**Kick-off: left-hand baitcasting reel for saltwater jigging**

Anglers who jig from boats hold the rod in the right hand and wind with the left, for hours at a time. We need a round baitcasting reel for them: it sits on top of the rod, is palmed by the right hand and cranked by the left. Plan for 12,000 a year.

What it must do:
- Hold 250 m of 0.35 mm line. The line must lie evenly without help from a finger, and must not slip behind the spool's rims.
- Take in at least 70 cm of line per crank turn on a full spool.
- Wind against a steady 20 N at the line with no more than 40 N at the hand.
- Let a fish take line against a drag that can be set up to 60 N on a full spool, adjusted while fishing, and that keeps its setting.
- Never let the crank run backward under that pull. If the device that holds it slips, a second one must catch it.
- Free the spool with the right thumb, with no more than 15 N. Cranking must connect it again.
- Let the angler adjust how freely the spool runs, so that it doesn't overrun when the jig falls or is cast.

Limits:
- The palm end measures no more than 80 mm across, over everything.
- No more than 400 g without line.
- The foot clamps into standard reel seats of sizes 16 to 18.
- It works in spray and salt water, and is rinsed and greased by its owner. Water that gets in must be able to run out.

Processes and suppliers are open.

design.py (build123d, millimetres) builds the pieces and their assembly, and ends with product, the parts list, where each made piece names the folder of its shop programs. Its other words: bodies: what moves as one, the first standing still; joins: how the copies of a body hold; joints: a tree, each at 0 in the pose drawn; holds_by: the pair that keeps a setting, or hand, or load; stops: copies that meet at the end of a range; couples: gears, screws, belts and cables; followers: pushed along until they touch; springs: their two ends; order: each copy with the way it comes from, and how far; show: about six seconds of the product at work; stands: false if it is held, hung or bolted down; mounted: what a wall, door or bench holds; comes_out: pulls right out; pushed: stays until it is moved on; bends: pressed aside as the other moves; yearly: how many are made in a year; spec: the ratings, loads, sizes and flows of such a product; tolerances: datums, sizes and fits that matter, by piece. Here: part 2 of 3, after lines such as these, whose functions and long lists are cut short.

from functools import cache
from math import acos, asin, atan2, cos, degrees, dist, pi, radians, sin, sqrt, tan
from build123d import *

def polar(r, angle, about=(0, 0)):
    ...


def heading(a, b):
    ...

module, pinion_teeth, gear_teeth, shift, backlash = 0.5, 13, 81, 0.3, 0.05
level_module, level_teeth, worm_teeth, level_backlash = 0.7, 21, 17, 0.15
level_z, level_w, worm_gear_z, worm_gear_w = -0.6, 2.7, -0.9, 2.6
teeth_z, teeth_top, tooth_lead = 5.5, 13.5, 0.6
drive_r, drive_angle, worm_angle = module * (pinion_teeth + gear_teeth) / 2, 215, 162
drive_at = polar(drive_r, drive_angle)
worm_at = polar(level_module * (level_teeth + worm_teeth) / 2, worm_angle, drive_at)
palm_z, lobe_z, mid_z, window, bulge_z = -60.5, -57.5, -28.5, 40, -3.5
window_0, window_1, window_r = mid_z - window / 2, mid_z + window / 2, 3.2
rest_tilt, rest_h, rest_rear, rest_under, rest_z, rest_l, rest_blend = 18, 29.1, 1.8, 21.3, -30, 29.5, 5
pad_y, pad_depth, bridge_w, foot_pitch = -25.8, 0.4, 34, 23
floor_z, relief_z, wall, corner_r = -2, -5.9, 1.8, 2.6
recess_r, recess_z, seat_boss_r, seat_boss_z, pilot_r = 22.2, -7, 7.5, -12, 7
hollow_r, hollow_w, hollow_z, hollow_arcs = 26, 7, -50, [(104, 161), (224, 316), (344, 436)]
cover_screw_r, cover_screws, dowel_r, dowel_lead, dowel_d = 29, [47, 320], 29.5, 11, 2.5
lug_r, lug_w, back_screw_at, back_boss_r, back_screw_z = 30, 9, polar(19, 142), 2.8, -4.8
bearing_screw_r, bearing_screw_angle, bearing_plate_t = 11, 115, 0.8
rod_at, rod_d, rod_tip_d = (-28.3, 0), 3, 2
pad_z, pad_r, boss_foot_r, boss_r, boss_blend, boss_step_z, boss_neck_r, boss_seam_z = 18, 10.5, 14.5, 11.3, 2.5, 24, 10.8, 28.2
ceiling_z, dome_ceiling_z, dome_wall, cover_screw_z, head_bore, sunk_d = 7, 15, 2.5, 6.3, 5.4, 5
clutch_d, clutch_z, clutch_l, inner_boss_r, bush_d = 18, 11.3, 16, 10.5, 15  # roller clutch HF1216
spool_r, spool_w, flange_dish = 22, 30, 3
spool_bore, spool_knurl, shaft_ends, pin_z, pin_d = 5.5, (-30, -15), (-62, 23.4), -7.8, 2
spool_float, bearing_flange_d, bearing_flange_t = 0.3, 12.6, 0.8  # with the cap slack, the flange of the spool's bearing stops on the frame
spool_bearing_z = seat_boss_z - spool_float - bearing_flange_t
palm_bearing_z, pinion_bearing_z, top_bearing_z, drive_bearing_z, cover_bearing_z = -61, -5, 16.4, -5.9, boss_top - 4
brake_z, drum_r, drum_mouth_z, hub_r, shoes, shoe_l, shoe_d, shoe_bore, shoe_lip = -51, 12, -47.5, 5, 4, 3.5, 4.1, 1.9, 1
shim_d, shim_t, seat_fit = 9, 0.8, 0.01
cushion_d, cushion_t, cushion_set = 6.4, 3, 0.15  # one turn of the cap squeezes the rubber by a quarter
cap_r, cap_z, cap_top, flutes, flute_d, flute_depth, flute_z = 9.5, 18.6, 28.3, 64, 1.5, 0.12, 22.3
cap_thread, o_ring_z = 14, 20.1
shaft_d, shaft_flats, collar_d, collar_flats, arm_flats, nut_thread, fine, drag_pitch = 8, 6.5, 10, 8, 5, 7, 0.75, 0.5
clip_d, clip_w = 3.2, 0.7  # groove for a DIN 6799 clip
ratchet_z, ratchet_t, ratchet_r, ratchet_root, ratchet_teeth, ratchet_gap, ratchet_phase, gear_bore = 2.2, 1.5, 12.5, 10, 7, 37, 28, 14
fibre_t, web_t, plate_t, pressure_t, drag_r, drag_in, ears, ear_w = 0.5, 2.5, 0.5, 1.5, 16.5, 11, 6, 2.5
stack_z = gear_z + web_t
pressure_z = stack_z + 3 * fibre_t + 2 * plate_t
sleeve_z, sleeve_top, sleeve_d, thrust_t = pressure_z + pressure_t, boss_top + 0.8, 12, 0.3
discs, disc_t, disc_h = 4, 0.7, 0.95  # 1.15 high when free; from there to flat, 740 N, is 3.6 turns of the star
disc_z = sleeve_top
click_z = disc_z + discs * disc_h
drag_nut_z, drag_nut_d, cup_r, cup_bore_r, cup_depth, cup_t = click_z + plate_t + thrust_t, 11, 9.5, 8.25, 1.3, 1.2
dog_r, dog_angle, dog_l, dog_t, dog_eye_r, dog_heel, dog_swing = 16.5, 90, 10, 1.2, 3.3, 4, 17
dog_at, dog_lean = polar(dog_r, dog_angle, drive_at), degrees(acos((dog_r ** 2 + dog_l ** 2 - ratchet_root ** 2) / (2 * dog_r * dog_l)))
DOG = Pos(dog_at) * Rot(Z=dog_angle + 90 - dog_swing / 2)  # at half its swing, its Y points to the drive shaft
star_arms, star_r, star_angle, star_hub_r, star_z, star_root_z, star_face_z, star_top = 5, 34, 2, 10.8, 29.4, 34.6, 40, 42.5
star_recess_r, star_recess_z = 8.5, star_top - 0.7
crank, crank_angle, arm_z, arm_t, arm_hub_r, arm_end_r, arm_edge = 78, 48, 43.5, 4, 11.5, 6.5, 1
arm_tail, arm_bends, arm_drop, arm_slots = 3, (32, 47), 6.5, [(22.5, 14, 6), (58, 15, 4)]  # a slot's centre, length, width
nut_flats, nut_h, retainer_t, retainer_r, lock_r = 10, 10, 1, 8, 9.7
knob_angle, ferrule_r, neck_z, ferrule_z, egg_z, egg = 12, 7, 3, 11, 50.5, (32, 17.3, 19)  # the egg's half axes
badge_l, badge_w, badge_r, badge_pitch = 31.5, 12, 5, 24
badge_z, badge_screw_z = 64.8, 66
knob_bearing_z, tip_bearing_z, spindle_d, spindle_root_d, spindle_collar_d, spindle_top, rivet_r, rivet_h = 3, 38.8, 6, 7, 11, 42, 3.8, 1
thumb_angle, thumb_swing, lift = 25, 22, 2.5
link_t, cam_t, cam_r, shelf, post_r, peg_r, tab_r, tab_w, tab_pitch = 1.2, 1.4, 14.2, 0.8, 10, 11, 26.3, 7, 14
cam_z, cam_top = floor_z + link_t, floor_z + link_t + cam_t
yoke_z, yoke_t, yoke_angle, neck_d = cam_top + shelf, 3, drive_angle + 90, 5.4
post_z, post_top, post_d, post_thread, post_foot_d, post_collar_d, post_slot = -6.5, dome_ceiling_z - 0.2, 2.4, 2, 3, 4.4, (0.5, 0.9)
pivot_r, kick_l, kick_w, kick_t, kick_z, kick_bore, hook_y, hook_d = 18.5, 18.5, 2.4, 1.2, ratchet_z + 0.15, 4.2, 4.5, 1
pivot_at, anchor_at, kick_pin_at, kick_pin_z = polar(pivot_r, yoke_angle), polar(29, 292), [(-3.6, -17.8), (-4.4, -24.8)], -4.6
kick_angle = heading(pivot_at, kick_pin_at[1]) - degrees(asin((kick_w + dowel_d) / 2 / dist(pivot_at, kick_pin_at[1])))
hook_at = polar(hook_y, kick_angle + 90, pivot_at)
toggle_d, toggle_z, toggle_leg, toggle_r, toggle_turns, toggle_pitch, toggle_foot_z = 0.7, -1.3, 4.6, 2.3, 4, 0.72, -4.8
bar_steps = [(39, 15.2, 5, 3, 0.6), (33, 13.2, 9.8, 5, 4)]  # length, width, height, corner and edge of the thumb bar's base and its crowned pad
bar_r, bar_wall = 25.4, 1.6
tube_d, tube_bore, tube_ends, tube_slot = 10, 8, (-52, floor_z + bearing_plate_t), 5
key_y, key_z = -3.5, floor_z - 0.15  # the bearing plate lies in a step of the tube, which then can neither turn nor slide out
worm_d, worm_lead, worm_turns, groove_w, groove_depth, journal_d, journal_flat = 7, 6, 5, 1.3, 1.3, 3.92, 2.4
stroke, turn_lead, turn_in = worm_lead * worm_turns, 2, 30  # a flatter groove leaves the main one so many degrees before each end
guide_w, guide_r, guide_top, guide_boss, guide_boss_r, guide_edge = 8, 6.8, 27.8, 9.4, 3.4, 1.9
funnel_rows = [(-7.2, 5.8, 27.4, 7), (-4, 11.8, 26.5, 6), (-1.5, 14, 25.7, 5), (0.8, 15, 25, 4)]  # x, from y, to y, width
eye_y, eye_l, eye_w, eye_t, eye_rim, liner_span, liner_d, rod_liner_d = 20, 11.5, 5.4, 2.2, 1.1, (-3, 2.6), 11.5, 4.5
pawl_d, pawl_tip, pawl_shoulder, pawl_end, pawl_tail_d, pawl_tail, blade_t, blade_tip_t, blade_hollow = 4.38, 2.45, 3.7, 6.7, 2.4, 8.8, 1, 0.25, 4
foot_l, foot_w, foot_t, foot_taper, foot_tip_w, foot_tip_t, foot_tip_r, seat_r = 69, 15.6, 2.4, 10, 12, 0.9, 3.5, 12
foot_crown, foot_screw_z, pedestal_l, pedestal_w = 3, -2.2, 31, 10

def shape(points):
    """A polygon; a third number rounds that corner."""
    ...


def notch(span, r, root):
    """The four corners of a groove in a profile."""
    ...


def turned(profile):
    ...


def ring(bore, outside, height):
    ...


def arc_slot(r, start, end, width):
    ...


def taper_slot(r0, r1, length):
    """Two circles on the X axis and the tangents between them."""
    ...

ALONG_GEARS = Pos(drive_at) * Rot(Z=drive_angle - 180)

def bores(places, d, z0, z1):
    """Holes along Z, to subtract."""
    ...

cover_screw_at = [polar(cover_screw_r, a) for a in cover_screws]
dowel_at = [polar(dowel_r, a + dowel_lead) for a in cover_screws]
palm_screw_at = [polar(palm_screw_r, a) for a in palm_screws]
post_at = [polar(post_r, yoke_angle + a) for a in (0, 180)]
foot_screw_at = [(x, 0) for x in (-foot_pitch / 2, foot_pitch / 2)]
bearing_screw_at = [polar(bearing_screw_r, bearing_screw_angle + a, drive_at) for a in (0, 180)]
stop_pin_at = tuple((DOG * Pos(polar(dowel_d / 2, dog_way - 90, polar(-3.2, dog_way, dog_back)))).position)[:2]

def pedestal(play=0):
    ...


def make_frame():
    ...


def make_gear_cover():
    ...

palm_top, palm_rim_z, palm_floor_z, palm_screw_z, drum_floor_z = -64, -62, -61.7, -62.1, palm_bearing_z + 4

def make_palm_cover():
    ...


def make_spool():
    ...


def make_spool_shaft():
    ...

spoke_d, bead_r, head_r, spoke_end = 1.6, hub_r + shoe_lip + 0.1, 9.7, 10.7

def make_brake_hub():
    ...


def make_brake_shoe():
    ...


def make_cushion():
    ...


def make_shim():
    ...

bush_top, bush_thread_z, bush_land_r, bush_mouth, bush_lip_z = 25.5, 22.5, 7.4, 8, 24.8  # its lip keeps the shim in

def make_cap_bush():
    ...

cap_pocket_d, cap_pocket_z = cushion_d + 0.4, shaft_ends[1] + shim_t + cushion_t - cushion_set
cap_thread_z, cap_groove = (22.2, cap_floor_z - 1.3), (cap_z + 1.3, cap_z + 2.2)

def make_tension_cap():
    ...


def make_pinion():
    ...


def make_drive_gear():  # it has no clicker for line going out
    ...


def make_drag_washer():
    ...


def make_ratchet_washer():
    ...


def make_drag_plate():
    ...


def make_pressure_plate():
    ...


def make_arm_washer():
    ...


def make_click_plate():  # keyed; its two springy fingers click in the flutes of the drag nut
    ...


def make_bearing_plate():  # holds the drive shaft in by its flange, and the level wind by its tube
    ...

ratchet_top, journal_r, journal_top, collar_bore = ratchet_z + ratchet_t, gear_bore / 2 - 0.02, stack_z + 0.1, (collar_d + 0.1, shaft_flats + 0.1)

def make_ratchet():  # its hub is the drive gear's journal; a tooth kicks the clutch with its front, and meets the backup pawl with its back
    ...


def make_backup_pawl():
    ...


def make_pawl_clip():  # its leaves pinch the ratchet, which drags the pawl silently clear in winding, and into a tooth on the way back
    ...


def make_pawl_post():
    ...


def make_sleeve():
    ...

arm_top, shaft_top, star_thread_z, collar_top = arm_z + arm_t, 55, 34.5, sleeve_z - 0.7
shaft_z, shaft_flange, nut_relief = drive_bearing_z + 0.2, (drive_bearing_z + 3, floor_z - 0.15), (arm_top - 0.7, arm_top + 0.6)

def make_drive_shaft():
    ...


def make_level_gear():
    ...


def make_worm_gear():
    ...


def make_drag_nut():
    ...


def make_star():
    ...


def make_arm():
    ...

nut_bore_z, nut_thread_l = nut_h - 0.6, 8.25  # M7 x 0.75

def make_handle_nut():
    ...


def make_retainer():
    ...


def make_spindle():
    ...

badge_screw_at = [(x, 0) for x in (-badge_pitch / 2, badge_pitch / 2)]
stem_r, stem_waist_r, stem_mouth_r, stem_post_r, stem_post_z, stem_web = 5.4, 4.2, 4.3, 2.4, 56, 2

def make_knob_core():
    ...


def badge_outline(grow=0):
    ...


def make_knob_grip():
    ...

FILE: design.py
def badge_hollows():
    with BuildPart() as hollows:
        with BuildSketch(Plane.XY.offset(badge_z - 2)):
            Circle(stem_mouth_r - 1.4)
            with GridLocations(badge_pitch - 10, 1, 2, 1):
                SlotOverall(badge_w - 4, 3.2, rotation=90)
        extrude(amount=4.3, taper=2)
    return hollows.part

def make_knob_plate():
    with BuildPart(mode=Mode.PRIVATE) as dome:
        Sphere(1, rotation=(0, 90, 0))
        scale(by=egg)
    with BuildPart() as plate:
        with BuildSketch(Plane.XY.offset(badge_z)):
            add(badge_outline())
        extrude(amount=6, taper=1)
        add(Pos(Z=egg_z) * dome.part, mode=Mode.INTERSECT)
        add(turned([(0, badge_z - 1.5), (stem_mouth_r - 0.5, badge_z - 1.5), (stem_mouth_r - 0.15, badge_z - 0.8), (stem_mouth_r - 0.12, badge_z), (0, badge_z)]))  # spigot
        add(badge_hollows(), mode=Mode.SUBTRACT)
        with Locations(*badge_screw_at):
            add(turned([(0, badge_z), (1.2, badge_z), (1.2, badge_screw_z), (2.25, badge_screw_z), (2.4, badge_z + 6), (0, badge_z + 6)]), mode=Mode.SUBTRACT)
    return plate.part


FOOT_SEAT = Pos(Z=-foot_crown - seat_r) * Rot(Y=90)


def make_foot():
    end, root = foot_l / 2, foot_l / 2 - foot_taper
    with BuildPart() as foot:
        add(FOOT_SEAT * turned([(0, -end), (seat_r + foot_tip_t, -end), (seat_r + foot_t, -root, 20), (seat_r + foot_t, root, 20), (seat_r + foot_tip_t, end), (0, end)]))
        with BuildSketch():
            add(pedestal())
        extrude(amount=-seat_r)
        fillet(foot.edges(Select.NEW), 0.2)
        with BuildSketch():
            add(shape([(s * x, s * y, r) for s in (1, -1) for x, y, r in [(root, -foot_w / 2, 20), (end, -foot_tip_w / 2, foot_tip_r), (end, foot_tip_w / 2, foot_tip_r), (root, foot_w / 2, 20)]]))
        extrude(amount=-foot_crown - seat_r, mode=Mode.INTERSECT)
        with Locations(FOOT_SEAT):
            Cylinder(seat_r, foot_l, mode=Mode.SUBTRACT)
        with Locations(*foot_screw_at):
            add(turned([(0, 0), (1.45, 0), (1.45, foot_screw_z + 0.9), (2.75, foot_screw_z - 0.4), (2.75, -seat_r), (0, -seat_r)]), mode=Mode.SUBTRACT)
    return foot.part


def clutch_disc(turn):
    """Ring on the frame's pilot, with slots round the yoke posts; X points to the thumb bar."""
    with BuildSketch() as disc:
        Circle(cam_r)
        Circle(pilot_r + 0.12, mode=Mode.SUBTRACT)
        for a in turn, turn + 180:
            add(arc_slot(post_r, a - 1, a + thumb_swing + 1, post_foot_d + 0.4), mode=Mode.SUBTRACT)
    return disc.sketch


post_turn = yoke_angle - thumb_angle
peg_at = [polar(peg_r, post_turn + a) for a in (100, 280)]
tab_screw_z = [mid_z + side * tab_pitch / 2 for side in (1, -1)]
tab_end, tab_bend_r = hollow_z - 0.5, 4 * link_t


def link_plan(reach):
    with BuildSketch() as plan:
        add(clutch_disc(post_turn))
        add(shape([(cam_r - 2, -tab_w + 1), (tab_r - 5, -tab_w / 2), (reach, -tab_w / 2), (reach, tab_w / 2), (tab_r - 5, tab_w / 2), (cam_r - 2, tab_w - 1)]))
        with Locations(*peg_at):
            Circle(1.35, mode=Mode.SUBTRACT)
    return plan.sketch


def make_clutch_link():
    with BuildPart() as link:
        with BuildSketch():
            add(link_plan(tab_r - tab_bend_r))
        extrude(amount=link_t)
        with BuildSketch(Plane.XZ):
            add(shape([(cam_r, 0), (tab_r, 0, tab_bend_r), (tab_r, tab_end - floor_z), (tab_r + link_t, tab_end - floor_z), (tab_r + link_t, link_t, tab_bend_r + link_t), (cam_r, link_t)]))
        extrude(amount=tab_w / 2, both=True)
        with Locations(*[Pos(tab_r + link_t, 0, z - floor_z) * Rot(Y=90) for z in tab_screw_z]):
            Hole(1.2, link_t)
    return link.part


ramp_in, ramp_start, ramp_run, ramp_arc = 12.4, 0.4, 3.7, (-8, 28)


def make_clutch_cam():
    seat, top, low = kick_z - cam_z, kick_z - cam_z + kick_t + 0.2, cam_t + shelf
    with BuildPart() as cam:
        with BuildSketch():
            add(clutch_disc(post_turn))
        extrude(amount=cam_t)
        with BuildSketch():  # lug for the kick pawl
            add(Rot(Z=post_turn) * shape([(ramp_in + 0.2, -5.5), (pivot_r, -2.9), (pivot_r, 2.9), (ramp_in + 0.2, 5.5)]))
        extrude(amount=low)
        with BuildPart(mode=Mode.PRIVATE) as ramp:
            with BuildSketch(Plane.XY.offset(cam_t)):
                add(arc_slot((ramp_in + cam_r - 0.1) / 2, *ramp_arc, cam_r - 0.1 - ramp_in))
            extrude(amount=shelf + lift)
            with BuildSketch(Plane.YZ):
                add(shape([(-cam_r, cam_t), (cam_r, cam_t), (cam_r, low + lift), (ramp_start + ramp_run, low + lift), (ramp_start, low), (-cam_r, low)]))
            extrude(amount=2 * cam_r, mode=Mode.INTERSECT)
        with PolarLocations(0, 2, post_turn):
            add(ramp.part)
        with Locations(polar(pivot_r, post_turn)):
            add(turned([(0, 0), (3, 0), (3, seat), (2, seat), (2, top), (0, top)]))
            Hole(0.85)
        add(bores(peg_at, 2.5, 0.1 - link_t, 0))
    return cam.part


post_collar, post_relief = (cam_top + 0.2, yoke_z - 0.1), (floor_z - 0.9, floor_z)
post_profile = [  # M2, screwed down on its shoulder with thread lock; the collar holds cam and link down
    (0, post_z), (post_thread / 2 - 0.3, post_z), (post_thread / 2, post_z + 0.3), *notch(post_relief, post_thread / 2, 0.73)[:3], (post_foot_d / 2, floor_z),
    *notch(post_collar, post_foot_d / 2, post_collar_d / 2)[:3], (post_d / 2, post_collar[1]), (post_d / 2, post_top - 0.2), (post_d / 2 - 0.2, post_top), (0, post_top)]


def make_yoke_post():
    with BuildPart() as post:
        add(turned(post_profile))
        with Locations((0, 0, post_top)):
            Box(post_foot_d, post_slot[0], 2 * post_slot[1], mode=Mode.SUBTRACT)
    return post.part


finger_r = 1


def make_yoke():
    hub_h, end = teeth_z - 0.1 - cam_top, post_r + 1.8
    with BuildPart() as yoke:
        with BuildSketch():
            add(shape([(-end, -2.2, 1), (end, -2.2, 1), (end, 3.4, 1.5), (3, 5.5), (-3, 5.5), (-end, 3.4, 1.5)]))
        extrude(amount=yoke_t)
        with BuildSketch(Plane.YZ):  # fingers that ride on the cam
            add(shape([(-finger_r, 0.01, finger_r - 0.05), (finger_r, 0.01, finger_r - 0.05), (finger_r, yoke_t), (-finger_r, yoke_t)]))
        extrude(amount=cam_r - 0.2, both=True)
        with BuildSketch(Plane.XY.offset(-shelf)):
            add(shape([(-4.6, -2.2), (4.6, -2.2), (4.6, 5.5, 3), (-4.6, 5.5, 3)]))
        extrude(amount=hub_h)
        with BuildSketch(Plane.XY.offset(-shelf)):
            with Locations((0, -5)):
                SlotCenterToCenter(10, neck_d + 0.3, rotation=90)
            with Locations((-post_r, 0), (post_r, 0)):
                Circle(post_d / 2 + 0.1)
        extrude(amount=hub_h, mode=Mode.SUBTRACT)
    return yoke.part


def make_kick_pawl():
    with BuildPart() as pawl:
        with BuildSketch():
            add(shape([(0, -kick_w / 2), (kick_l, -kick_w / 2), (kick_l, kick_w / 2), (6, kick_w / 2, 3), (0, hook_y)]))
            add(Rot(Z=90) * taper_slot(3.4, 1.8, hook_y))
            Circle(kick_bore / 2, mode=Mode.SUBTRACT)
            with Locations((0, hook_y)):
                Circle(hook_d / 2, mode=Mode.SUBTRACT)
        extrude(amount=kick_t)
    return pawl.part


toggle_span, toggle_bend_r = dist(anchor_at, hook_at), toggle_d
coil_at = (toggle_span / 2, -sqrt(toggle_leg ** 2 + toggle_r ** 2 - toggle_span ** 2 / 4))
leg_angle = heading((0, 0), coil_at) - degrees(atan2(toggle_r, toggle_leg))
coil_angle = 360 * toggle_turns - 2 * leg_angle
coil_top = toggle_z + toggle_pitch * coil_angle / 360
toggle_legs = [  # from the foot in the frame, and from the hook in the pawl, to the coil
    [(0, 0, toggle_foot_z), (0, 0, toggle_z), (*polar(toggle_leg, leg_angle), toggle_z)],
    [(toggle_span, 0, kick_z + kick_t + 0.2), (toggle_span, 0, coil_top), (*polar(toggle_leg, 180 - leg_angle, (toggle_span, 0)), coil_top)]]


def make_toggle_spring():
    with BuildPart() as spring:
        with Locations((*coil_at, toggle_z - toggle_d / 2 - 0.02)):
            add(ring(2 * toggle_r - toggle_d - 0.04, 2 * toggle_r + toggle_d + 0.04, coil_top - toggle_z + toggle_d + 0.04))
        for leg in toggle_legs:
            with BuildLine():
                FilletPolyline(leg, radius=toggle_bend_r)
            with BuildSketch(Plane(leg[0])):
                Circle(toggle_d / 2)
            sweep()
    return spring.part


def bar_body(inset=0):
    with BuildPart() as body:
        for length, width, top, corner, edge in bar_steps:
            with BuildPart():
                with BuildSketch():
                    RectangleRounded(length - 2 * inset, width - 2 * inset, corner - inset)
                block = extrude(amount=top - inset, taper=1.5)
                fillet(block.edges().group_by(Axis.Z)[-1], max(edge - inset, 0.5))
    return body.part

def make_thumb_bar():
    seat, base_l, pad_h = tab_r + link_t - bar_r, bar_steps[0][0], bar_steps[-1][2]
    with BuildPart() as bar:
        add(bar_body())
        add(bar_body(bar_wall), mode=Mode.SUBTRACT)  # hollow, with notches and bosses for the link's tab
        Box(base_l, tab_w + 0.3, 2 * seat, mode=Mode.SUBTRACT)
        with GridLocations(tab_pitch, 1, 2, 1):
            add(turned([(0, seat), (2.2, seat), (2.3, pad_h - bar_wall + 0.1), (0, pad_h - bar_wall + 0.1)]))
        add(bores([(x, 0) for x in (-tab_pitch / 2, tab_pitch / 2)], 1.8, seat, pad_h - bar_wall), mode=Mode.SUBTRACT)
    return bar.part


bush_l, flange_z, bush_bore = 3.5, 0.8, 4.1  # the press fit closes the bore to 4
tube_profile = [  # a slip fit: with the pawl and the bearing plate off, it draws out with the worm
    (tube_bore / 2, tube_ends[0]), (4.7, tube_ends[0]), (tube_d / 2 - 0.02, tube_ends[0] + 0.3), (tube_d / 2 - 0.02, tube_ends[1]), (tube_bore / 2, tube_ends[1])]
slot_l = stroke + tube_slot


def make_tube():
    with BuildPart() as tube:
        add(turned(tube_profile))
        with BuildSketch(Plane.XZ):
            with Locations((0, mid_z)):
                SlotOverall(slot_l, tube_slot, rotation=90)
        extrude(amount=tube_d, mode=Mode.SUBTRACT)
        with Locations((0, key_y, key_z)):
            Box(tube_d, tube_d, tube_d, align=(Align.CENTER, Align.MAX, Align.MIN), mode=Mode.SUBTRACT)
    return tube.part


worm_bush_profile = [(bush_bore / 2, -flange_z), (4.9, -flange_z), (4.9, 0), (tube_bore / 2 + 0.04, 0), (tube_bore / 2 + 0.04, bush_l - 0.5), (3.8, bush_l), (bush_bore / 2, bush_l)]
plain_bush_profile, plain_bush_top = [(bush_bore / 2, 0), *worm_bush_profile[3:]], key_z - 0.15


def make_worm_bush():
    return turned(worm_bush_profile)


def make_plain_bush():
    return turned(plain_bush_profile)


worm_clip_z, worm_top, groove_z = tube_ends[0] - flange_z - 0.8, worm_gear_z + worm_gear_w, mid_z - stroke / 2
worm_body = (tube_ends[0] + bush_l + 0.1, plain_bush_top - bush_l - 0.5)
worm_profile = [
    (0, worm_clip_z - 1), (1.7, worm_clip_z - 1), (journal_d / 2, worm_clip_z - 0.7), *notch((worm_clip_z, worm_clip_z + clip_w), journal_d / 2, clip_d / 2), (journal_d / 2, worm_body[0]),
    (worm_d / 2, worm_body[0]), (worm_d / 2, worm_body[1]), (journal_d / 2, worm_body[1]), (journal_d / 2, worm_top - 0.3), (1.7, worm_top), (0, worm_top)]


turn_z, turn_rise, turn_depth = worm_lead * turn_in / 360, turn_lead * 3 * turn_in / 360, groove_depth - 0.05
groove_play = 0.04  # a groove is so much wider than its tool
turn_cuts = [(groove_z + turn_z, -turn_in), (groove_z + stroke - turn_z - turn_rise, -2 * turn_in)]  # start z and angle: they round the ends, where the pawl swivels


def worm_groove(lead, height, left=False, depth=groove_depth):
    root = worm_d / 2 - depth
    with BuildPart() as groove:
        with BuildLine():
            Helix(lead, height, root, lefthand=left)
        with BuildSketch(Plane.XZ):
            with Locations((root + depth, 0)):
                Rectangle(2 * depth, groove_w + groove_play)
        sweep(is_frenet=True)
    return Rot(Z=90) * groove.part


@cache
def make_worm():
    with BuildPart() as worm:
        add(turned(worm_profile))
        for left in False, True:
            with Locations(*[(0, 0, groove_z + k * worm_lead) for k in range(worm_turns)]):
                add(worm_groove(worm_lead, worm_lead, left), mode=Mode.SUBTRACT)
        with Locations(*[Pos(Z=z) * Rot(Z=a) for z, a in turn_cuts]):
            add(worm_groove(turn_lead, turn_rise, depth=turn_depth), mode=Mode.SUBTRACT)
        with Locations(*[(0, side * (journal_flat / 2 + 1), worm_gear_z) for side in (1, -1)]):
            Box(5, 2, worm_gear_w, align=(Align.CENTER, Align.CENTER, Align.MIN), mode=Mode.SUBTRACT)
    return worm.part


guide_rod_at = (rod_at[0] - worm_at[0], rod_at[1] - worm_at[1])
guide_bores = [((0, 0), tube_d + 0.5, liner_d), (guide_rod_at, rod_d + 0.5, rod_liner_d)]  # place, diameter, seat of the liner
EYE = Plane.YZ.offset(funnel_rows[-1][0])


def eye_outline(grow=0):
    with BuildSketch() as sketch:
        with Locations((eye_y, 0)):
            SlotOverall(eye_l + 2 * grow, eye_w + 2 * grow)
    return sketch.sketch


def guide_funnel():
    with BuildPart() as funnel:
        for x, low, high, width in funnel_rows:
            with BuildSketch(Plane.YZ.offset(x)):
                with Locations(((low + high) / 2, 0)):
                    SlotOverall(high - low, width)
        loft()
    return funnel.part

@cache
def guide_body():
    with BuildPart() as guide:
        with BuildSketch():
            with BuildLine():
                ThreePointArc((-guide_r, 0), (0, -guide_r), (guide_r, 0))
                FilletPolyline((guide_r, 0), (guide_r, 12.6), (3, 12.6), (3.4, guide_top + 1), radius=[3.1, 0.5])
                Line((3.4, guide_top + 1), (-0.4, guide_top + 1))
                FilletPolyline((-0.4, guide_top + 1), (-guide_r, 13), (-guide_r, 0), radius=55)
            make_face()
        extrude(amount=guide_w / 2, both=True)
        with BuildSketch(Plane.YZ):
            with Locations((guide_top - 25, 0)):
                SlotOverall(50, guide_w)
        extrude(amount=10, both=True, mode=Mode.INTERSECT)
        fillet(guide.edges() - guide.edges().filter_by(Axis.Z) - guide.edges().filter_by(Axis.X), guide_edge)
        add(turned([(0, 3), (guide_w / 2 - 0.1, 3), (guide_w / 2 - 0.1, guide_r - 1, 6), (guide_boss_r, guide_boss), (0, guide_boss)]), rotation=(90, 0, 0))
        add(guide_funnel(), mode=Mode.SUBTRACT)
        with BuildSketch(EYE):  # seat of the ceramic eye
            add(eye_outline(0.05))
        extrude(amount=5, mode=Mode.SUBTRACT)
    return guide.part


def make_line_guide():
    with BuildPart() as guide:
        add(guide_body())
        for place, d, seat in guide_bores:  # the liners go in from the palm side, up to the end of their seats
            with Locations(place):
                Hole(d / 2)
                add(turned([(0, -guide_w), (seat / 2, -guide_w), (seat / 2, liner_span[1]), (0, liner_span[1] + 0.3 * seat)]), mode=Mode.SUBTRACT)
        add(turned([(0, 0), (2.25, 0), (2.25, guide_boss - plug_thread), (2.5, guide_boss - plug_thread), (2.5, guide_boss), (0, guide_boss)]), rotation=(90, 0, 0), mode=Mode.SUBTRACT)
    return guide.part


def make_guide_eye():
    with BuildPart() as eye:
        with BuildSketch(EYE):
            add(eye_outline())
            add(eye_outline(-eye_rim), mode=Mode.SUBTRACT)
        extrude(amount=eye_t)
        fillet([edge for face in eye.faces().filter_by(Axis.X) for edge in face.inner_wires()[0].edges()], 0.6)
    return eye.part


def liner_profile(bore, d):
    """The guide slides on these; the press fit closes their bores by 0.05."""
    back, front = liner_span
    return [(bore / 2, back), (d / 2 + 0.035, back), (d / 2 + 0.035, front - 0.7), (d / 2 - 0.2, front), (bore / 2, front)]


tube_liner_profile, rod_liner_profile = liner_profile(tube_d + 0.1, liner_d), liner_profile(rod_d + 0.2, rod_liner_d)


def make_tube_liner():
    with BuildPart() as liner:
        add(turned(tube_liner_profile))
        Cylinder(2.25, liner_d, rotation=(90, 0, 0), align=(Align.CENTER, Align.CENTER, Align.MIN), mode=Mode.SUBTRACT)
    return liner.part


def make_rod_liner():
    return turned(rod_liner_profile)


pawl_profile = [(0, pawl_tip - 0.7), (pawl_d / 2, pawl_tip - 0.7), (pawl_d / 2, pawl_end), (pawl_tail_d / 2, pawl_end), (pawl_tail_d / 2, pawl_tail - 0.4), (pawl_tail_d / 2 - 0.4, pawl_tail), (0, pawl_tail)]


def make_guide_pawl():
    with BuildPart() as pawl:
        add(turned(pawl_profile))
        with BuildSketch(Plane.XY.offset(pawl_shoulder)):  # the blade fills the groove and is pointed, so it can't stray at a crossing
            for side in 1, -1:
                with BuildLine():
                    flank = ThreePointArc(*[(x * pawl_d / 2, side * t / 2) for x, t in ((-1, blade_tip_t), (0, blade_t), (1, blade_tip_t))])
                    Polyline(flank @ 0, (-pawl_d / 2, side * pawl_d), (pawl_d / 2, side * pawl_d), flank @ 1)
                make_face()
        extrude(amount=-pawl_shoulder, mode=Mode.SUBTRACT)
        with Locations((0, 0, pawl_tip - blade_hollow)):
            Cylinder(blade_hollow, 6, rotation=(90, 0, 0), mode=Mode.SUBTRACT)
    return pawl.part


plug_h, plug_l, plug_relief, plug_thread, driver_slot, slot_depth = 1.2, 2.6, 0.9, 3.2, 1.5, 0.6
plug_bore, plug_floor = pawl_tail_d + 0.1, pawl_tail + 0.2 - guide_boss  # the pawl's tail turns in it
plug_profile = [(plug_bore / 2, -plug_l), (2.15, -plug_l), (2.5, -plug_l + 0.35), (2.5, -plug_relief), (2.1, -plug_relief), (2.1, 0), (3.4, 0), (3.4, plug_h, 0.8), (0, plug_h), (0, plug_floor), (plug_bore / 2, plug_floor)]


def make_pawl_cap():  # M5 x 0.5, set with thread lock
    with BuildPart() as cap:
        add(turned(plug_profile))
        with Locations((0, 0, plug_h)):
            Box(8, driver_slot, 2 * slot_depth, mode=Mode.SUBTRACT)
    return cap.part


rod_profile = [(0, palm_z + 0.2), (rod_d / 2 - 0.02, palm_z + 0.2), (rod_d / 2 - 0.02, window_1), (rod_tip_d / 2 - 0.02, window_1), (rod_tip_d / 2 - 0.02, -4.8), (0.7, -4.5), (0, -4.5)]


def make_guide_rod():
    return turned(rod_profile)


spring_d, spring_l = 3.5, dome_ceiling_z - yoke_z - yoke_t


def make_yoke_spring():
    return ring(spring_d - 0.8, spring_d, spring_l)


# Bought parts
BEARINGS = {"623": (3, 10, 4, 1.6), "MR115": (5, 11, 4, 1.5), "MF115": (5, 11, 4, 1.7), "MR128": (8, 12, 3.5, 1), "6701": (12, 18, 4, 2.8), "6700": (10, 15, 3, 1.4), "MR117": (7, 11, 3, 0.8), "MR84": (4, 8, 3, 0.55)}  # bore, outside, width, grams


def make_bearing(name):
    """Inner and outer ring."""
    d, outside, w, _ = BEARINGS[name]
    a, b = d / 2 + 0.15 * (outside - d), outside / 2 - 0.15 * (outside - d)
    track = [(a, w / 4), (a - 0.3, w / 4), (a - 0.3, 3 * w / 4), (a, 3 * w / 4)]
    balls = [(r + 0.03, z + 0.03 * (1 if z < w / 2 else -1)) for r, z in track]
    foot = [(outside / 2, bearing_flange_t), (bearing_flange_d / 2, bearing_flange_t), (bearing_flange_d / 2, 0)] if name.startswith("MF") else [(outside / 2, 0)]
    return (turned([(d / 2, 0), (a, 0), *track, (a, w), (d / 2, w)]),
            turned([(b, 0.3), (a + 0.03, 0.3), *balls, (a + 0.03, w - 0.3), (b, w - 0.3), (b, w), (outside / 2, w), *foot, (b, 0)]))


def make_screw(d, length, head_d, head_h, cross=False, sunk=False):
    head = [(d / 2, -head_h), (head_d / 2, 0)] if sunk else [(d / 2, 0), (head_d / 2, 0), (head_d / 2, head_h, 0.55 * head_h), (0, head_h)]
    with BuildPart() as screw:
        add(turned([(0, -length), (d / 2 - 0.25, -length), (d / 2, 0.25 - length), *head, *([(0, 0)] if sunk else [])]))
        with Locations((0, 0, 0 if sunk else head_h)):
            Box(0.55 * head_d if cross else head_d, d / 4, head_h, mode=Mode.SUBTRACT)
            if cross:
                Box(d / 4, 0.55 * head_d, head_h, mode=Mode.SUBTRACT)
    return screw.part


def make_dowel(d, length):
    return turned([(0, 0), (0.4 * d, 0), (d / 2, d / 10), (d / 2, length - d / 10), (0.4 * d, length), (0, length)])


def make_e_clip():
    with BuildPart() as clip:
        add(ring(clip_d, 7, 0.6))
        Box(5, 2.7, 2, align=(Align.MIN, Align.CENTER, Align.CENTER), mode=Mode.SUBTRACT)
    return clip.part


def make_disc_spring():
    return turned([(4.1, 0), (8, disc_h - disc_t), (8, disc_h), (4.1, disc_t)])


def make_o_ring():
    with BuildPart() as seal:
        Torus(7, 0.5)
    return seal.part


# Where things stand
height = 45.4
REEL = Pos(Z=height) * Rot(X=90)
mesh_angle = drive_angle - 180
worm_turn = (worm_angle + 180 + 180 / worm_teeth - (crank_angle - worm_angle) * level_teeth / worm_teeth) % (360 / worm_teeth) + 5 * 360 / worm_teeth
guide_z = groove_z + worm_lead * (2 + (180 - worm_turn) / 360)
blade_angle = degrees(atan2(worm_lead, pi * (worm_d - groove_depth)))
SPOOL, GEAR, CRANK = REEL * Rot(Z=mesh_angle), REEL * ALONG_GEARS, REEL * Pos(drive_at) * Rot(Z=crank_angle)
SPINDLE = CRANK * Pos(crank, 0, arm_top - arm_drop)
KNOB = SPINDLE * Rot(Z=knob_angle - crank_angle)
CLUTCH, WORM, GUIDE = REEL * Rot(Z=thumb_angle), REEL * Pos(worm_at) * Rot(Z=worm_turn), REEL * Pos(*worm_at, guide_z)
FOOT, FLIP = REEL * Pos(0, pad_y + pad_depth, rest_z) * Rot(X=-90), Rot(X=180)
shoe_r = bead_r + 0.8
SHOES = [SPOOL * Rot(Z=360 / shoes * k) * Pos(shoe_r, 0, brake_z) * Rot(Y=90) for k in range(shoes)]
DISCS = [Pos(Z=disc_z + (k + k % 2) * disc_h) * Rot(X=180 * k) for k in range(discs)]

if __name__ == "__main__":
    rings = {name: make_bearing(name) for name in BEARINGS}
    shim, dowel, post = make_shim(), make_dowel(dowel_d, 8), make_yoke_post()
    cover_screw, sunk_screw, tapping_screw = make_screw(2.5, 10, 5, 1.5), make_screw(2.5, 6, 4.7, 1.1, cross=True, sunk=True), make_screw(2.2, 6.5, 4.2, 1.8, cross=True)
    shoe, drag_washer, drag_plate, yoke_spring = make_brake_shoe(), make_drag_washer(), make_drag_plate(), make_yoke_spring()
    disc_spring = make_disc_spring()
    assembly = Compound(children=[
        REEL * make_frame(),  # Frame-1
        REEL * make_gear_cover(),  # Gear cover-1
        REEL * make_palm_cover(),  # Palm cover-1
        FOOT * make_foot(),  # Foot-1
        *[FOOT * Pos(*p, foot_screw_z) * FLIP * sunk_screw for p in foot_screw_at],  # Foot screw
        *[REEL * Pos(*p, cover_screw_z) * cover_screw for p in cover_screw_at],  # Cover screw
        REEL * Pos(*back_screw_at, back_screw_z) * FLIP * cover_screw,  # Cover screw-3
        *[REEL * Pos(*p, palm_screw_z + 0.15) * FLIP * sunk_screw for p in palm_screw_at],  # Palm screw
        *[REEL * Pos(*p, -4) * dowel for p in dowel_at],  # Dowel
        *[REEL * Pos(*p, kick_pin_z) * dowel for p in kick_pin_at],  # Kick pin
        REEL * Pos(*stop_pin_at, kick_pin_z) * dowel,  # Stop pin-1
        *[REEL * Pos(p) * post for p in post_at],  # Yoke post
        SPOOL * make_spool(),  # Spool-1
        SPOOL * make_spool_shaft(),  # Spool shaft-1
        SPOOL * Pos(-4, 0, pin_z) * Rot(Y=90) * make_dowel(pin_d, 8),  # Cross pin-1
        SPOOL * Pos(Z=brake_z) * make_brake_hub(),  # Brake hub-1
        *[place * shoe for place in SHOES],  # Brake shoe
        *[REEL * Pos(Z=z) * shim for z in (shaft_ends[0] - shim_t, shaft_ends[1])],  # Shim
        REEL * Pos(Z=cap_pocket_z - cushion_t) * make_cushion(),  # Cushion-1
        REEL * Pos(Z=palm_bearing_z) * rings["623"][0],  # Palm bearing inner-1
        REEL * Pos(Z=palm_bearing_z) * rings["623"][1],  # Palm bearing outer-1
        REEL * Pos(Z=spool_bearing_z) * rings["MF115"][0],  # Spool bearing inner-1
        REEL * Pos(Z=spool_bearing_z) * rings["MF115"][1],  # Spool bearing outer-1
        REEL * Pos(Z=top_bearing_z) * rings["MR115"][0],  # Bearing inner-1
        REEL * Pos(Z=top_bearing_z) * rings["MR115"][1],  # Bearing outer-1
        REEL * Pos(Z=pinion_bearing_z) * rings["MR128"][0],  # Pinion bearing inner-1
        REEL * Pos(Z=pinion_bearing_z) * rings["MR128"][1],  # Pinion bearing outer-1
        SPOOL * make_pinion(),  # Pinion-1
        REEL * make_cap_bush(),  # Cap bush-1
        REEL * Pos(Z=o_ring_z) * make_o_ring(),  # O-ring-1
        REEL * make_tension_cap(),  # Tension cap-1
        CRANK * make_drive_shaft(),  # Drive shaft-1
        CRANK * Pos(Z=drive_bearing_z) * rings["6700"][0],  # Drive bearing inner-1
        CRANK * Pos(Z=drive_bearing_z) * rings["6700"][1],  # Drive bearing outer-1
        REEL * Pos(*drive_at, floor_z) * make_bearing_plate(),  # Bearing plate-1
        *[REEL * Pos(*p, floor_z + bearing_plate_t) * make_screw(2.5, 4, 5, 1.5) for p in bearing_screw_at],  # Bearing screw
        CRANK * Pos(Z=level_z) * make_level_gear(),  # Level gear-1
        CRANK * make_ratchet(),  # Ratchet-1
        REEL * Pos(dog_at) * make_pawl_post(),  # Pawl post-1
        REEL * DOG * Pos(Z=ratchet_z) * make_backup_pawl(),  # Backup pawl-1
        REEL * DOG * Pos(Z=ratchet_z) * make_pawl_clip(),  # Pawl clip-1
        CRANK * Pos(Z=ratchet_top) * make_ratchet_washer(),  # Ratchet washer-1
        GEAR * make_drive_gear(),  # Drive gear-1
        *[GEAR * Pos(Z=stack_z + k * (fibre_t + plate_t)) * drag_washer for k in range(3)],  # Drag washer
        *[CRANK * Pos(Z=stack_z + fibre_t + k * (fibre_t + plate_t)) * drag_plate for k in range(2)],  # Drag plate
        CRANK * Pos(Z=pressure_z) * make_pressure_plate(),  # Pressure plate-1
        CRANK * make_sleeve(),  # Sleeve-1
        CRANK * Pos(Z=clutch_z) * ring(sleeve_d + 0.04, clutch_d, clutch_l),  # Roller clutch-1
        CRANK * Pos(Z=cover_bearing_z) * rings["6701"][0],  # Cover bearing inner-1
        CRANK * Pos(Z=cover_bearing_z) * rings["6701"][1],  # Cover bearing outer-1
        *[CRANK * place * disc_spring for place in DISCS],  # Disc spring
        CRANK * Pos(Z=click_z) * make_click_plate(),  # Click plate-1
        CRANK * Pos(Z=drag_nut_z - thrust_t) * ring(8.1, 14, thrust_t),  # Thrust washer-1
        CRANK * make_drag_nut(),  # Drag nut-1
        REEL * Pos(drive_at) * Rot(Z=star_angle) * make_star(),  # Star-1
        CRANK * Pos(Z=arm_z - plate_t) * make_arm_washer(),  # Arm washer-1
        CRANK * Pos(Z=arm_z) * make_arm(),  # Arm-1
        CRANK * Pos(Z=arm_top) * make_handle_nut(),  # Handle nut-1
        CRANK * Pos(Z=arm_top) * make_retainer(),  # Retainer-1
        CRANK * Pos(lock_r, 0, arm_top + retainer_t) * make_screw(3, 5, 5.6, 2.4, cross=True),  # Lock screw-1
        SPINDLE * make_spindle(),  # Spindle-1
        SPINDLE * Pos(Z=knob_bearing_z) * rings["MR117"][0],  # Neck bearing inner-1

        SPINDLE * Pos(Z=knob_bearing_z) * rings["MR117"][1],  # Neck bearing outer-1
        SPINDLE * Pos(Z=tip_bearing_z) * rings["MR84"][0],  # Knob bearing inner-1
        SPINDLE * Pos(Z=tip_bearing_z) * rings["MR84"][1],  # Knob bearing outer-1
        SPINDLE * Pos(Z=spindle_top) * make_screw(2.5, 6, 5, 1.5),  # Knob screw-1
        KNOB * make_knob_core(),  # Knob core-1
        KNOB * make_knob_grip(),  # Knob grip-1
        KNOB * make_knob_plate(),  # Knob plate-1
        *[KNOB * Pos(*p, badge_screw_z) * tapping_screw for p in badge_screw_at],  # Plate screw
        CLUTCH * Pos(Z=floor_z) * make_clutch_link(),  # Clutch link-1
        CLUTCH * Pos(Z=cam_z) * make_clutch_cam(),  # Clutch cam-1
        CLUTCH * Pos(bar_r, 0, mid_z) * Rot(Y=90) * make_thumb_bar(),  # Thumb bar-1
        *[CLUTCH * Pos(tab_r, 0, z) * Rot(Y=-90) * tapping_screw for z in tab_screw_z],  # Tapping screw
        REEL * Pos(*pivot_at, kick_z) * Rot(Z=kick_angle) * make_kick_pawl(),  # Kick pawl-1
        REEL * Pos(*pivot_at, kick_z + kick_t + 0.2) * ring(2.7, 6, 0.5),  # Pawl washer-1
        REEL * Pos(*pivot_at, kick_z + kick_t + 0.7) * tapping_screw,  # Pawl screw-1
        REEL * Pos(anchor_at) * Rot(Z=heading(anchor_at, hook_at)) * make_toggle_spring(),  # Toggle spring-1
        REEL * Pos(Z=yoke_z) * Rot(Z=yoke_angle) * make_yoke(),  # Yoke-1
        *[REEL * Pos(*p, yoke_z + yoke_t) * yoke_spring for p in post_at],  # Yoke spring
        REEL * Pos(worm_at) * make_tube(),  # Tube-1
        WORM * Pos(Z=tube_ends[0]) * make_worm_bush(),  # Worm bush-1
        WORM * Pos(Z=plain_bush_top) * FLIP * make_plain_bush(),  # Plain bush-1
        WORM * make_worm(),  # Worm-1
        WORM * Pos(Z=worm_clip_z + 0.05) * make_e_clip(),  # E-clip-1
        WORM * Pos(Z=worm_gear_z) * make_worm_gear(),  # Worm gear-1
        GUIDE * make_line_guide(),  # Line guide-1
        GUIDE * make_guide_eye(),  # Guide eye-1
        GUIDE * make_tube_liner(),  # Tube liner-1
        GUIDE * Pos(guide_rod_at) * make_rod_liner(),  # Rod liner-1
        GUIDE * Rot(X=90) * Rot(Z=blade_angle) * make_guide_pawl(),  # Guide pawl-1
        GUIDE * Rot(X=90) * Pos(Z=guide_boss) * make_pawl_cap(),  # Pawl cap-1
        REEL * Pos(rod_at) * make_guide_rod(),  # Guide rod-1
    ])


def at(x, y, z):
    return [x, -z, y + height]


def made(name, material, finish, **more):
    return {name: {"folder": name.lower().replace(" ", "_"), "material": material, "finish": finish, **more}}


def bought(name, what, finish="stainless steel", **more):
    return {name: {"bought": what, "finish": finish, **more}}


def bearing(name, size):
    what = "stainless ball bearing {} {}x{}x{}".format(size, *BEARINGS[size])
    return bought(f"{name} inner", what, grams=BEARINGS[size][3] / 4) | bought(f"{name} outer", what, grams=BEARINGS[size][3] * 3 / 4)


def thread(d, pitch, z0, z1, male=True):
    return [{"male": male, "d": d, "pitch": pitch, "from": [0, 0, z0], "to": [0, 0, z1]}]


def copies(name, *numbers):
    return [f"{name}-{n}" for n in numbers or (1,)]


def ones(*names):
    return [f"{name}-1" for name in names]


def step(put, way, travel=80):
    return {"put": [put] if isinstance(put, str) else put, "from": way, "travel": travel}


def fit(hole, z, size, position, k=0):
    """The tolerance of a round face: hole is its places and diameter."""
    return {"at": [*hole[0][k], z], "d": hole[1], "size": size, "position": position}


def radial(angle):
    return [cos(radians(angle)), 0, sin(radians(angle))]

ALLOY, S303, S304, S316, S301, ACETAL, NYLON = "aluminium 6061-T6", "stainless steel 303", "stainless steel 304", "stainless steel 316", "stainless spring steel 301", "acetal (POM)", "PA6-GF30"
BRONZE, FIBRE, S420 = "phosphor bronze", "phenolic laminate", "stainless steel 420"
GOLD, STEEL, BRIGHT, BLACK, WHITE = "gold", "stainless steel", "polished stainless steel", "black plastic", "white plastic"
OUT, IN, UP, DOWN = [0, -1, 0], [0, 1, 0], [0, 0, 1], [0, 0, -1]
AXIS, DRIVE = {"at": at(0, 0, 0), "axis": OUT}, {"at": at(*drive_at, 0), "axis": OUT}
line_pull, most_drag, full_spool_r = 20, 70, spool_r - 1
pins, guide_ends = copies("Dowel", 1, 2) + copies("Kick pin", 1, 2) + ["Stop pin-1"], (groove_z + turn_z + 0.2, groove_z + stroke - turn_z - 0.2)
shoe_range = [hub_r - shoe_r, sqrt(drum_r ** 2 - (shoe_d / 2) ** 2) - shoe_l - shoe_r]
star_range, disc_springs = [-discs * (disc_h - disc_t) / drag_pitch * 360, (arm_z - star_top) / drag_pitch * 360], copies("Disc spring", *range(1, discs + 1))

product = {
    "name": "Round baitcasting fishing reel",
    "yearly": 12000,
    "stands": False,
    "mounted": ["Foot-1"],
    "pieces": {
        **made("Frame", ALLOY, GOLD), **made("Gear cover", ALLOY, GOLD), **made("Palm cover", ALLOY, GOLD), **made("Foot", ALLOY, GOLD),
        **made("Spool", ALLOY, "black anodised"), **made("Spool shaft", S303, STEEL), **made("Shim", FIBRE, BLACK), **made("Cushion", "rubber NBR", "black rubber"),
        **made("Brake hub", ACETAL, BLACK), **made("Brake shoe", ACETAL, WHITE),
        **made("Cap bush", ALLOY, GOLD, threads=thread(cap_thread, fine, bush_top, bush_thread_z)), **made("Tension cap", ALLOY, GOLD, threads=thread(cap_thread, fine, *cap_thread_z, male=False)),
        **made("Pinion", S420, STEEL), **made("Drive gear", BRONZE, "bronze"), **made("Bearing plate", S301, STEEL), **made("Arm washer", S301, STEEL),
        **made("Drive shaft", S420, STEEL, threads=thread(shaft_d, drag_pitch, nut_relief[0], star_thread_z) + thread(nut_thread, fine, shaft_top, nut_relief[1])),
        **made("Backup pawl", S301, STEEL), **made("Pawl clip", "phosphor bronze", "bronze", flexible=True), **made("Pawl post", S303, STEEL), **made("Click plate", S301, STEEL, flexible=True),
        **made("Ratchet", S420, STEEL), **made("Ratchet washer", FIBRE, BLACK), **made("Drag washer", FIBRE, BLACK), **made("Drag plate", S301, STEEL), **made("Pressure plate", S301, STEEL),
        **made("Sleeve", "bearing steel 100Cr6", "chrome"), **made("Star", ALLOY, GOLD), **made("Drag nut", BRONZE, "nickel", threads=thread(shaft_d, drag_pitch, drag_nut_z, star_recess_z, male=False)),
        **made("Arm", ALLOY, GOLD), **made("Retainer", "aluminium 5052-H32", GOLD), **made("Handle nut", S316, BRIGHT, threads=thread(nut_thread, fine, 0, nut_thread_l, male=False)),
        **made("Spindle", S304, STEEL, set=True), **made("Knob grip", "foam", "black rubber"),  # cold-drawn bar, as for all shafts and posts, and hard EVA foam
        **made("Knob core", NYLON, BLACK), **made("Knob plate", "ABS", "chrome"),
        **made("Clutch link", S301, STEEL), **made("Clutch cam", ACETAL, WHITE), **made("Thumb bar", NYLON, BLACK), **made("Yoke", NYLON, BLACK), **made("Kick pawl", S304, STEEL),
        **made("Yoke post", S303, STEEL, threads=thread(post_thread, 0.4, post_z, post_relief[0])), **made("Yoke spring", S304, STEEL), **made("Toggle spring", S301, STEEL, flexible=True),
        **made("Tube", ALLOY, GOLD), **made("Guide rod", S303, GOLD), **made("Worm", S303, STEEL), **made("Worm bush", ACETAL, WHITE), **made("Plain bush", ACETAL, WHITE),
        **made("Level gear", NYLON, BLACK), **made("Worm gear", ACETAL, WHITE), **made("Line guide", ALLOY, GOLD, threads=[{"male": False, "d": 5, "pitch": 0.5, "from": [0, -guide_boss, 0], "to": [0, plug_thread - guide_boss, 0]}]),
        **made("Tube liner", ACETAL, BLACK), **made("Rod liner", ACETAL, BLACK), **made("Guide pawl", S420, STEEL), **made("Pawl cap", S303, BRIGHT, threads=thread(5, 0.5, -plug_l, -plug_relief)),
        # Pins, clips, washers and screws are all stainless, also where their catalogue names don't say so
        **bearing("Palm bearing", "623"), **bearing("Bearing", "MR115"), **bearing("Pinion bearing", "MR128"), **bearing("Drive bearing", "6700"), **bearing("Cover bearing", "6701"),
        **bearing("Spool bearing", "MF115"), **bearing("Neck bearing", "MR117"), **bearing("Knob bearing", "MR84"),
        **bought("Roller clutch", "stainless drawn cup roller clutch HF1216 12x18x16, 12 N m", grams=11),
        **bought("Disc spring", "stainless disc spring 16x8.2x0.7, free height 1.15", flexible=True), **bought("Thrust washer", "stainless shim ring DIN 988 8x14x0.3"),
        **bought("O-ring", "ORING 13x1", "black rubber"), **bought("E-clip", "DIN6799 3.2"), **bought("Pawl washer", "ISO7089 M2.5"),
        **bought("Dowel", "ISO2338 2.5x8"), **bought("Kick pin", "ISO2338 2.5x8"), **bought("Stop pin", "ISO2338 2.5x8"), **bought("Cross pin", "hardened stainless dowel pin ISO 8734 2x8"),
        **bought("Cover screw", "stainless slotted pan head screw ISO 1580 M2.5x10", BRIGHT, threads=thread(2.5, 0.45, 0, -10)),
        **bought("Palm screw", "stainless countersunk screw ISO 7046 M2.5x6", BRIGHT, threads=thread(2.5, 0.45, -1.1, -6)),
        **bought("Knob screw", "stainless slotted pan head screw ISO 1580 M2.5x6, thread lock", threads=thread(2.5, 0.45, 0, -6)),
        **bought("Bearing screw", "stainless slotted pan head screw ISO 1580 M2.5x4, thread lock", threads=thread(2.5, 0.45, 0, -4)),
        **bought("Foot screw", "stainless countersunk screw ISO 7046 M2.5x6, thread lock", threads=thread(2.5, 0.45, -1.1, -6)),
        **bought("Lock screw", "stainless pan head screw ISO 7045 M3x5, thread lock", BRIGHT, threads=thread(3, 0.5, 0, -5)),
        **bought("Tapping screw", "TAPPING 2.2x6.5"), **bought("Pawl screw", "TAPPING 2.2x6.5"), **bought("Plate screw", "TAPPING 2.2x6.5"),
        **bought("Guide eye", "oval zirconia line eye 11.5x5.4x2.2, bore 9.3x3.2", "black ceramic", material="ceramic", grams=0.4),
    },
    "bodies": {
        "frame": ["Frame-1"],
        # Ratchet washer, thrust washer, disc springs and the bearings' slip-fitted rings have no key: friction alone takes them along
        "crank": [*ones("Drive shaft", "Level gear", "Ratchet", "Ratchet washer", "Pressure plate", "Sleeve", "Cover bearing inner", "Arm washer", "Arm", "Handle nut", "Retainer", "Lock screw", "Spindle", "Neck bearing inner", "Knob bearing inner"),
                  "Drive bearing inner-1", "Knob screw-1", *copies("Drag plate", 1, 2), *disc_springs],
        "gear": ["Drive gear-1", *copies("Drag washer", 1, 2, 3)],
        "star": ["Star-1", "Drag nut-1"],
        "click plate": ["Click plate-1", "Thrust washer-1"],
        "backup pawl": ["Backup pawl-1", "Pawl clip-1"],
        "knob": [*ones("Knob core", "Knob grip", "Knob plate", "Neck bearing outer", "Knob bearing outer"), *copies("Plate screw", 1, 2)],
        "spool": ones("Spool", "Spool shaft", "Cross pin", "Brake hub", "Palm bearing inner", "Spool bearing inner"),
        "pinion": ["Pinion-1"],
        "pinion rings": ["Pinion bearing inner-1", "Bearing inner-1"],
        **{f"shoe {k}": [f"Brake shoe-{k}"] for k in range(1, shoes + 1)},
        "cap": ["Tension cap-1", "Cushion-1"],
        "clutch": [*ones("Clutch link", "Clutch cam", "Thumb bar", "Pawl washer", "Pawl screw"), *copies("Tapping screw", 1, 2)],
        "kick pawl": ["Kick pawl-1"],
        "yoke": ["Yoke-1"],
        "worm": ["Worm-1", "Worm gear-1", "E-clip-1"],
        "guide": ones("Line guide", "Guide eye", "Tube liner", "Rod liner", "Pawl cap"),
        "guide pawl": ["Guide pawl-1"],
    },
    "joins": [
        *[[a, b, "press"] for a, b in [
            *[(name, "Frame-1") for name in [*pins, "Pawl post-1", "Pinion bearing outer-1"]],
            *[(name, "Gear cover-1") for name in ones("Roller clutch", "Cover bearing outer")], ("Drag nut-1", "Star-1"),
            ("Bearing outer-1", "Cap bush-1"), ("Palm bearing outer-1", "Palm cover-1"), ("Worm bush-1", "Tube-1"), ("Plain bush-1", "Tube-1"), ("Worm gear-1", "Worm-1"),
            ("Tube liner-1", "Line guide-1"), ("Rod liner-1", "Line guide-1"),
            *[(name, "Spool shaft-1") for name in ones("Spool", "Cross pin", "Brake hub")], ("Neck bearing outer-1", "Knob core-1"), ("Knob bearing outer-1", "Knob core-1")]],
        ["Spindle-1", "Arm-1", "stake"], ["Shim-1", "Palm cover-1", "glue"], ["Cushion-1", "Tension cap-1", "glue"], ["Cap bush-1", "Gear cover-1", "glue"],
        ["Guide eye-1", "Line guide-1", "glue"], ["Knob grip-1", "Knob core-1", "overmould"],
    ],
    "joints": [
        {"name": "wind", "type": "hinge", "on": "frame", "moves": "crank", **DRIVE},  # the roller clutch lets it turn forward only
        {"name": "drag", "type": "hinge", "on": "crank", "moves": "gear", **DRIVE, "holds_by": ["Drag washer-3", "Pressure plate-1"]},
        {"name": "star", "type": "screw", "on": "crank", "moves": "star", **DRIVE, "pitch": drag_pitch, "range": star_range, "holds_by": ["Click plate-1", "Drag nut-1"]},  # the tight side ends where the disc springs are flat
        {"name": "click plate", "type": "slide", "on": "crank", "moves": "click plate", **DRIVE, "range": [a * drag_pitch / 360 for a in star_range]},
        {"name": "backup", "type": "hinge", "on": "frame", "moves": "backup pawl", "at": at(*dog_at, ratchet_z), "axis": OUT, "range": [0, dog_swing], "holds_by": ["Pawl clip-1", "Ratchet-1"]},
        {"name": "knob", "type": "hinge", "on": "crank", "moves": "knob", "at": at(*polar(crank, crank_angle, drive_at), arm_top), "axis": OUT},
        # The pinion's turn is split into the crank's share and the drag's. With the thumb bar down, the spool runs free of both
        {"name": "wind in", "type": "hinge", "on": "frame", "moves": "pinion rings", **AXIS},
        {"name": "pay out", "type": "hinge", "on": "pinion rings", "moves": "spool", **AXIS},
        {"name": "pinion", "type": "slide", "on": "spool", "moves": "pinion", **AXIS, "range": [0, lift]},
        *[{"name": f"shoe {k + 1}", "type": "slide", "on": "spool", "moves": f"shoe {k + 1}", "at": at(0, 0, brake_z), "axis": radial(mesh_angle + 360 / shoes * k), "range": shoe_range, "holds_by": "load"} for k in range(shoes)],
        {"name": "tension", "type": "screw", "on": "frame", "moves": "cap", **AXIS, "pitch": fine, "range": [(pad_z - cap_z) / fine * 360, (bush_top - cap_thread_z[0]) / fine * 360], "comes_out": True, "holds_by": ["O-ring-1", "Tension cap-1"]},
        {"name": "thumb bar", "type": "hinge", "on": "frame", "moves": "clutch", **AXIS, "range": [-thumb_swing, 0], "holds_by": ["Toggle spring-1", "Kick pawl-1"]},
        {"name": "kick", "type": "hinge", "on": "clutch", "moves": "kick pawl", "at": at(*pivot_at, kick_z), "axis": OUT, "range": [-5, thumb_swing + 2]},  # at any place of the thumb bar the kick pins leave it 5 to 9 degrees of this
        {"name": "yoke", "type": "slide", "on": "frame", "moves": "yoke", **AXIS, "range": [0, lift]},
        {"name": "worm", "type": "hinge", "on": "frame", "moves": "worm", "at": at(*worm_at, 0), "axis": OUT},
        {"name": "guide", "type": "slide", "on": "frame", "moves": "guide", "at": at(*worm_at, guide_z), "axis": OUT, "range": [z - guide_z for z in guide_ends]},
        {"name": "swivel", "type": "hinge", "on": "guide", "moves": "guide pawl", "at": at(*worm_at, guide_z), "axis": DOWN, "range": [-2 * blade_angle, 0]},
    ],
    "stops": [{"joint": "thumb bar", "at": a, "between": ["Clutch link-1", "Frame-1"]} for a in (-thumb_swing, 0)] + [
        {"joint": "star", "at": star_range[1], "between": ["Star-1", "Arm-1"]}, {"joint": "tension", "at": (pad_z - cap_z) / fine * 360, "between": ["Tension cap-1", "Gear cover-1"]},
        {"joint": "backup", "at": 0, "between": ["Backup pawl-1", "Stop pin-1"]}, {"joint": "backup", "at": dog_swing, "between": ["Backup pawl-1", "Ratchet-1"]}],
    "couples": [
        {"follows": "wind in", "drive": "wind", "ratio": -gear_teeth / pinion_teeth, "between": ["Pinion-1", "Drive gear-1"]},
        {"follows": "pay out", "drive": "drag", "ratio": -gear_teeth / pinion_teeth, "between": ["Pinion-1", "Drive gear-1"]},
        {"follows": "worm", "drive": "wind", "ratio": -level_teeth / worm_teeth, "between": ["Worm gear-1", "Level gear-1"]},
        {"follows": "guide", "drive": "worm", "ratio": -worm_lead / 360, "between": ["Guide pawl-1", "Worm-1"]},  # at each end the pawl swivels into the other groove, and the ratio changes sign
        {"follows": "pinion", "drive": "yoke", "ratio": 1, "between": ["Pinion-1", "Yoke-1"]},
    ],
    "followers": [
        {"joint": "yoke", "between": ["Yoke-1", "Clutch cam-1"], "toward": -1},
        {"joint": "kick", "between": ["Kick pawl-1", "Kick pin-1", "Kick pin-2"], "pushed": True},  # the pins steer it into a gap of the ratchet, which then kicks the clutch shut
        {"joint": "swivel", "between": ["Guide pawl-1", "Worm-1"], "pushed": True},
        {"joint": "click plate", "between": ["Thrust washer-1", "Drag nut-1"], "toward": 1},
    ],
    "bends": [["Click plate-1", "Drag nut-1"], ["Cushion-1", "Shim-2"]],
    "springs": [
        *[{"copy": f"Yoke spring-{k + 1}", "from": ["frame", at(*p, dome_ceiling_z)], "to": ["yoke", at(*p, yoke_z + yoke_t)]} for k, p in enumerate(post_at)],
        {"copy": "Toggle spring-1", "from": ["frame", at(*anchor_at, toggle_foot_z)], "to": ["kick pawl", at(*hook_at, kick_z + kick_t)]},
        *[{"copy": name, "from": ["crank", at(*drive_at, disc_z)], "to": ["click plate", at(*drive_at, click_z)]} for name in disc_springs],
    ],
    "order": [
        step("Frame-1", UP), step(pins, OUT), step("Pawl post-1", OUT), step(ones("Pinion bearing inner", "Pinion bearing outer"), OUT),
        step("Clutch link-1", OUT), step("Thumb bar-1", radial(thumb_angle)), step(copies("Tapping screw", 1, 2), radial(thumb_angle + 180), 12),
        {"group": "level wind", "steps": [step("Worm-1", UP), step("Worm bush-1", IN), step("E-clip-1", radial(worm_turn + 180), 10), step("Tube-1", OUT), step("Plain bush-1", OUT)]},
        {"group": "guide", "steps": [step("Line guide-1", UP), step(ones("Tube liner", "Rod liner"), IN), step("Guide eye-1", radial(0))]},
        step("@guide", radial(180)), step("@level wind", OUT), step("Guide rod-1", IN), step("Guide pawl-1", DOWN), step("Pawl cap-1", DOWN),
        {"group": "drive shaft", "steps": [step("Drive shaft-1", UP), step(ones("Drive bearing inner", "Drive bearing outer"), IN)]},
        step("@drive shaft", OUT), step("Bearing plate-1", OUT), step(copies("Bearing screw", 1, 2), OUT), step("Worm gear-1", OUT),
        step("Foot-1", DOWN), step(copies("Foot screw", 1, 2), DOWN),
        step("Clutch cam-1", OUT), step(copies("Yoke post", 1, 2), OUT), step("Toggle spring-1", OUT), step("Kick pawl-1", OUT), step("Pawl washer-1", OUT), step("Pawl screw-1", OUT),
        {"group": "ratchet", "steps": [step("Backup pawl-1", UP), step("Pawl clip-1", radial(dog_angle - dog_swing / 2), 15), step("Ratchet-1", radial(dog_angle + 180), 15)]},
        *[step(name, OUT) for name in ["Level gear-1", "@ratchet", "Ratchet washer-1"]],
        {"group": "pinion", "steps": [step("Pinion-1", UP), step("Yoke-1", radial(mesh_angle))]},
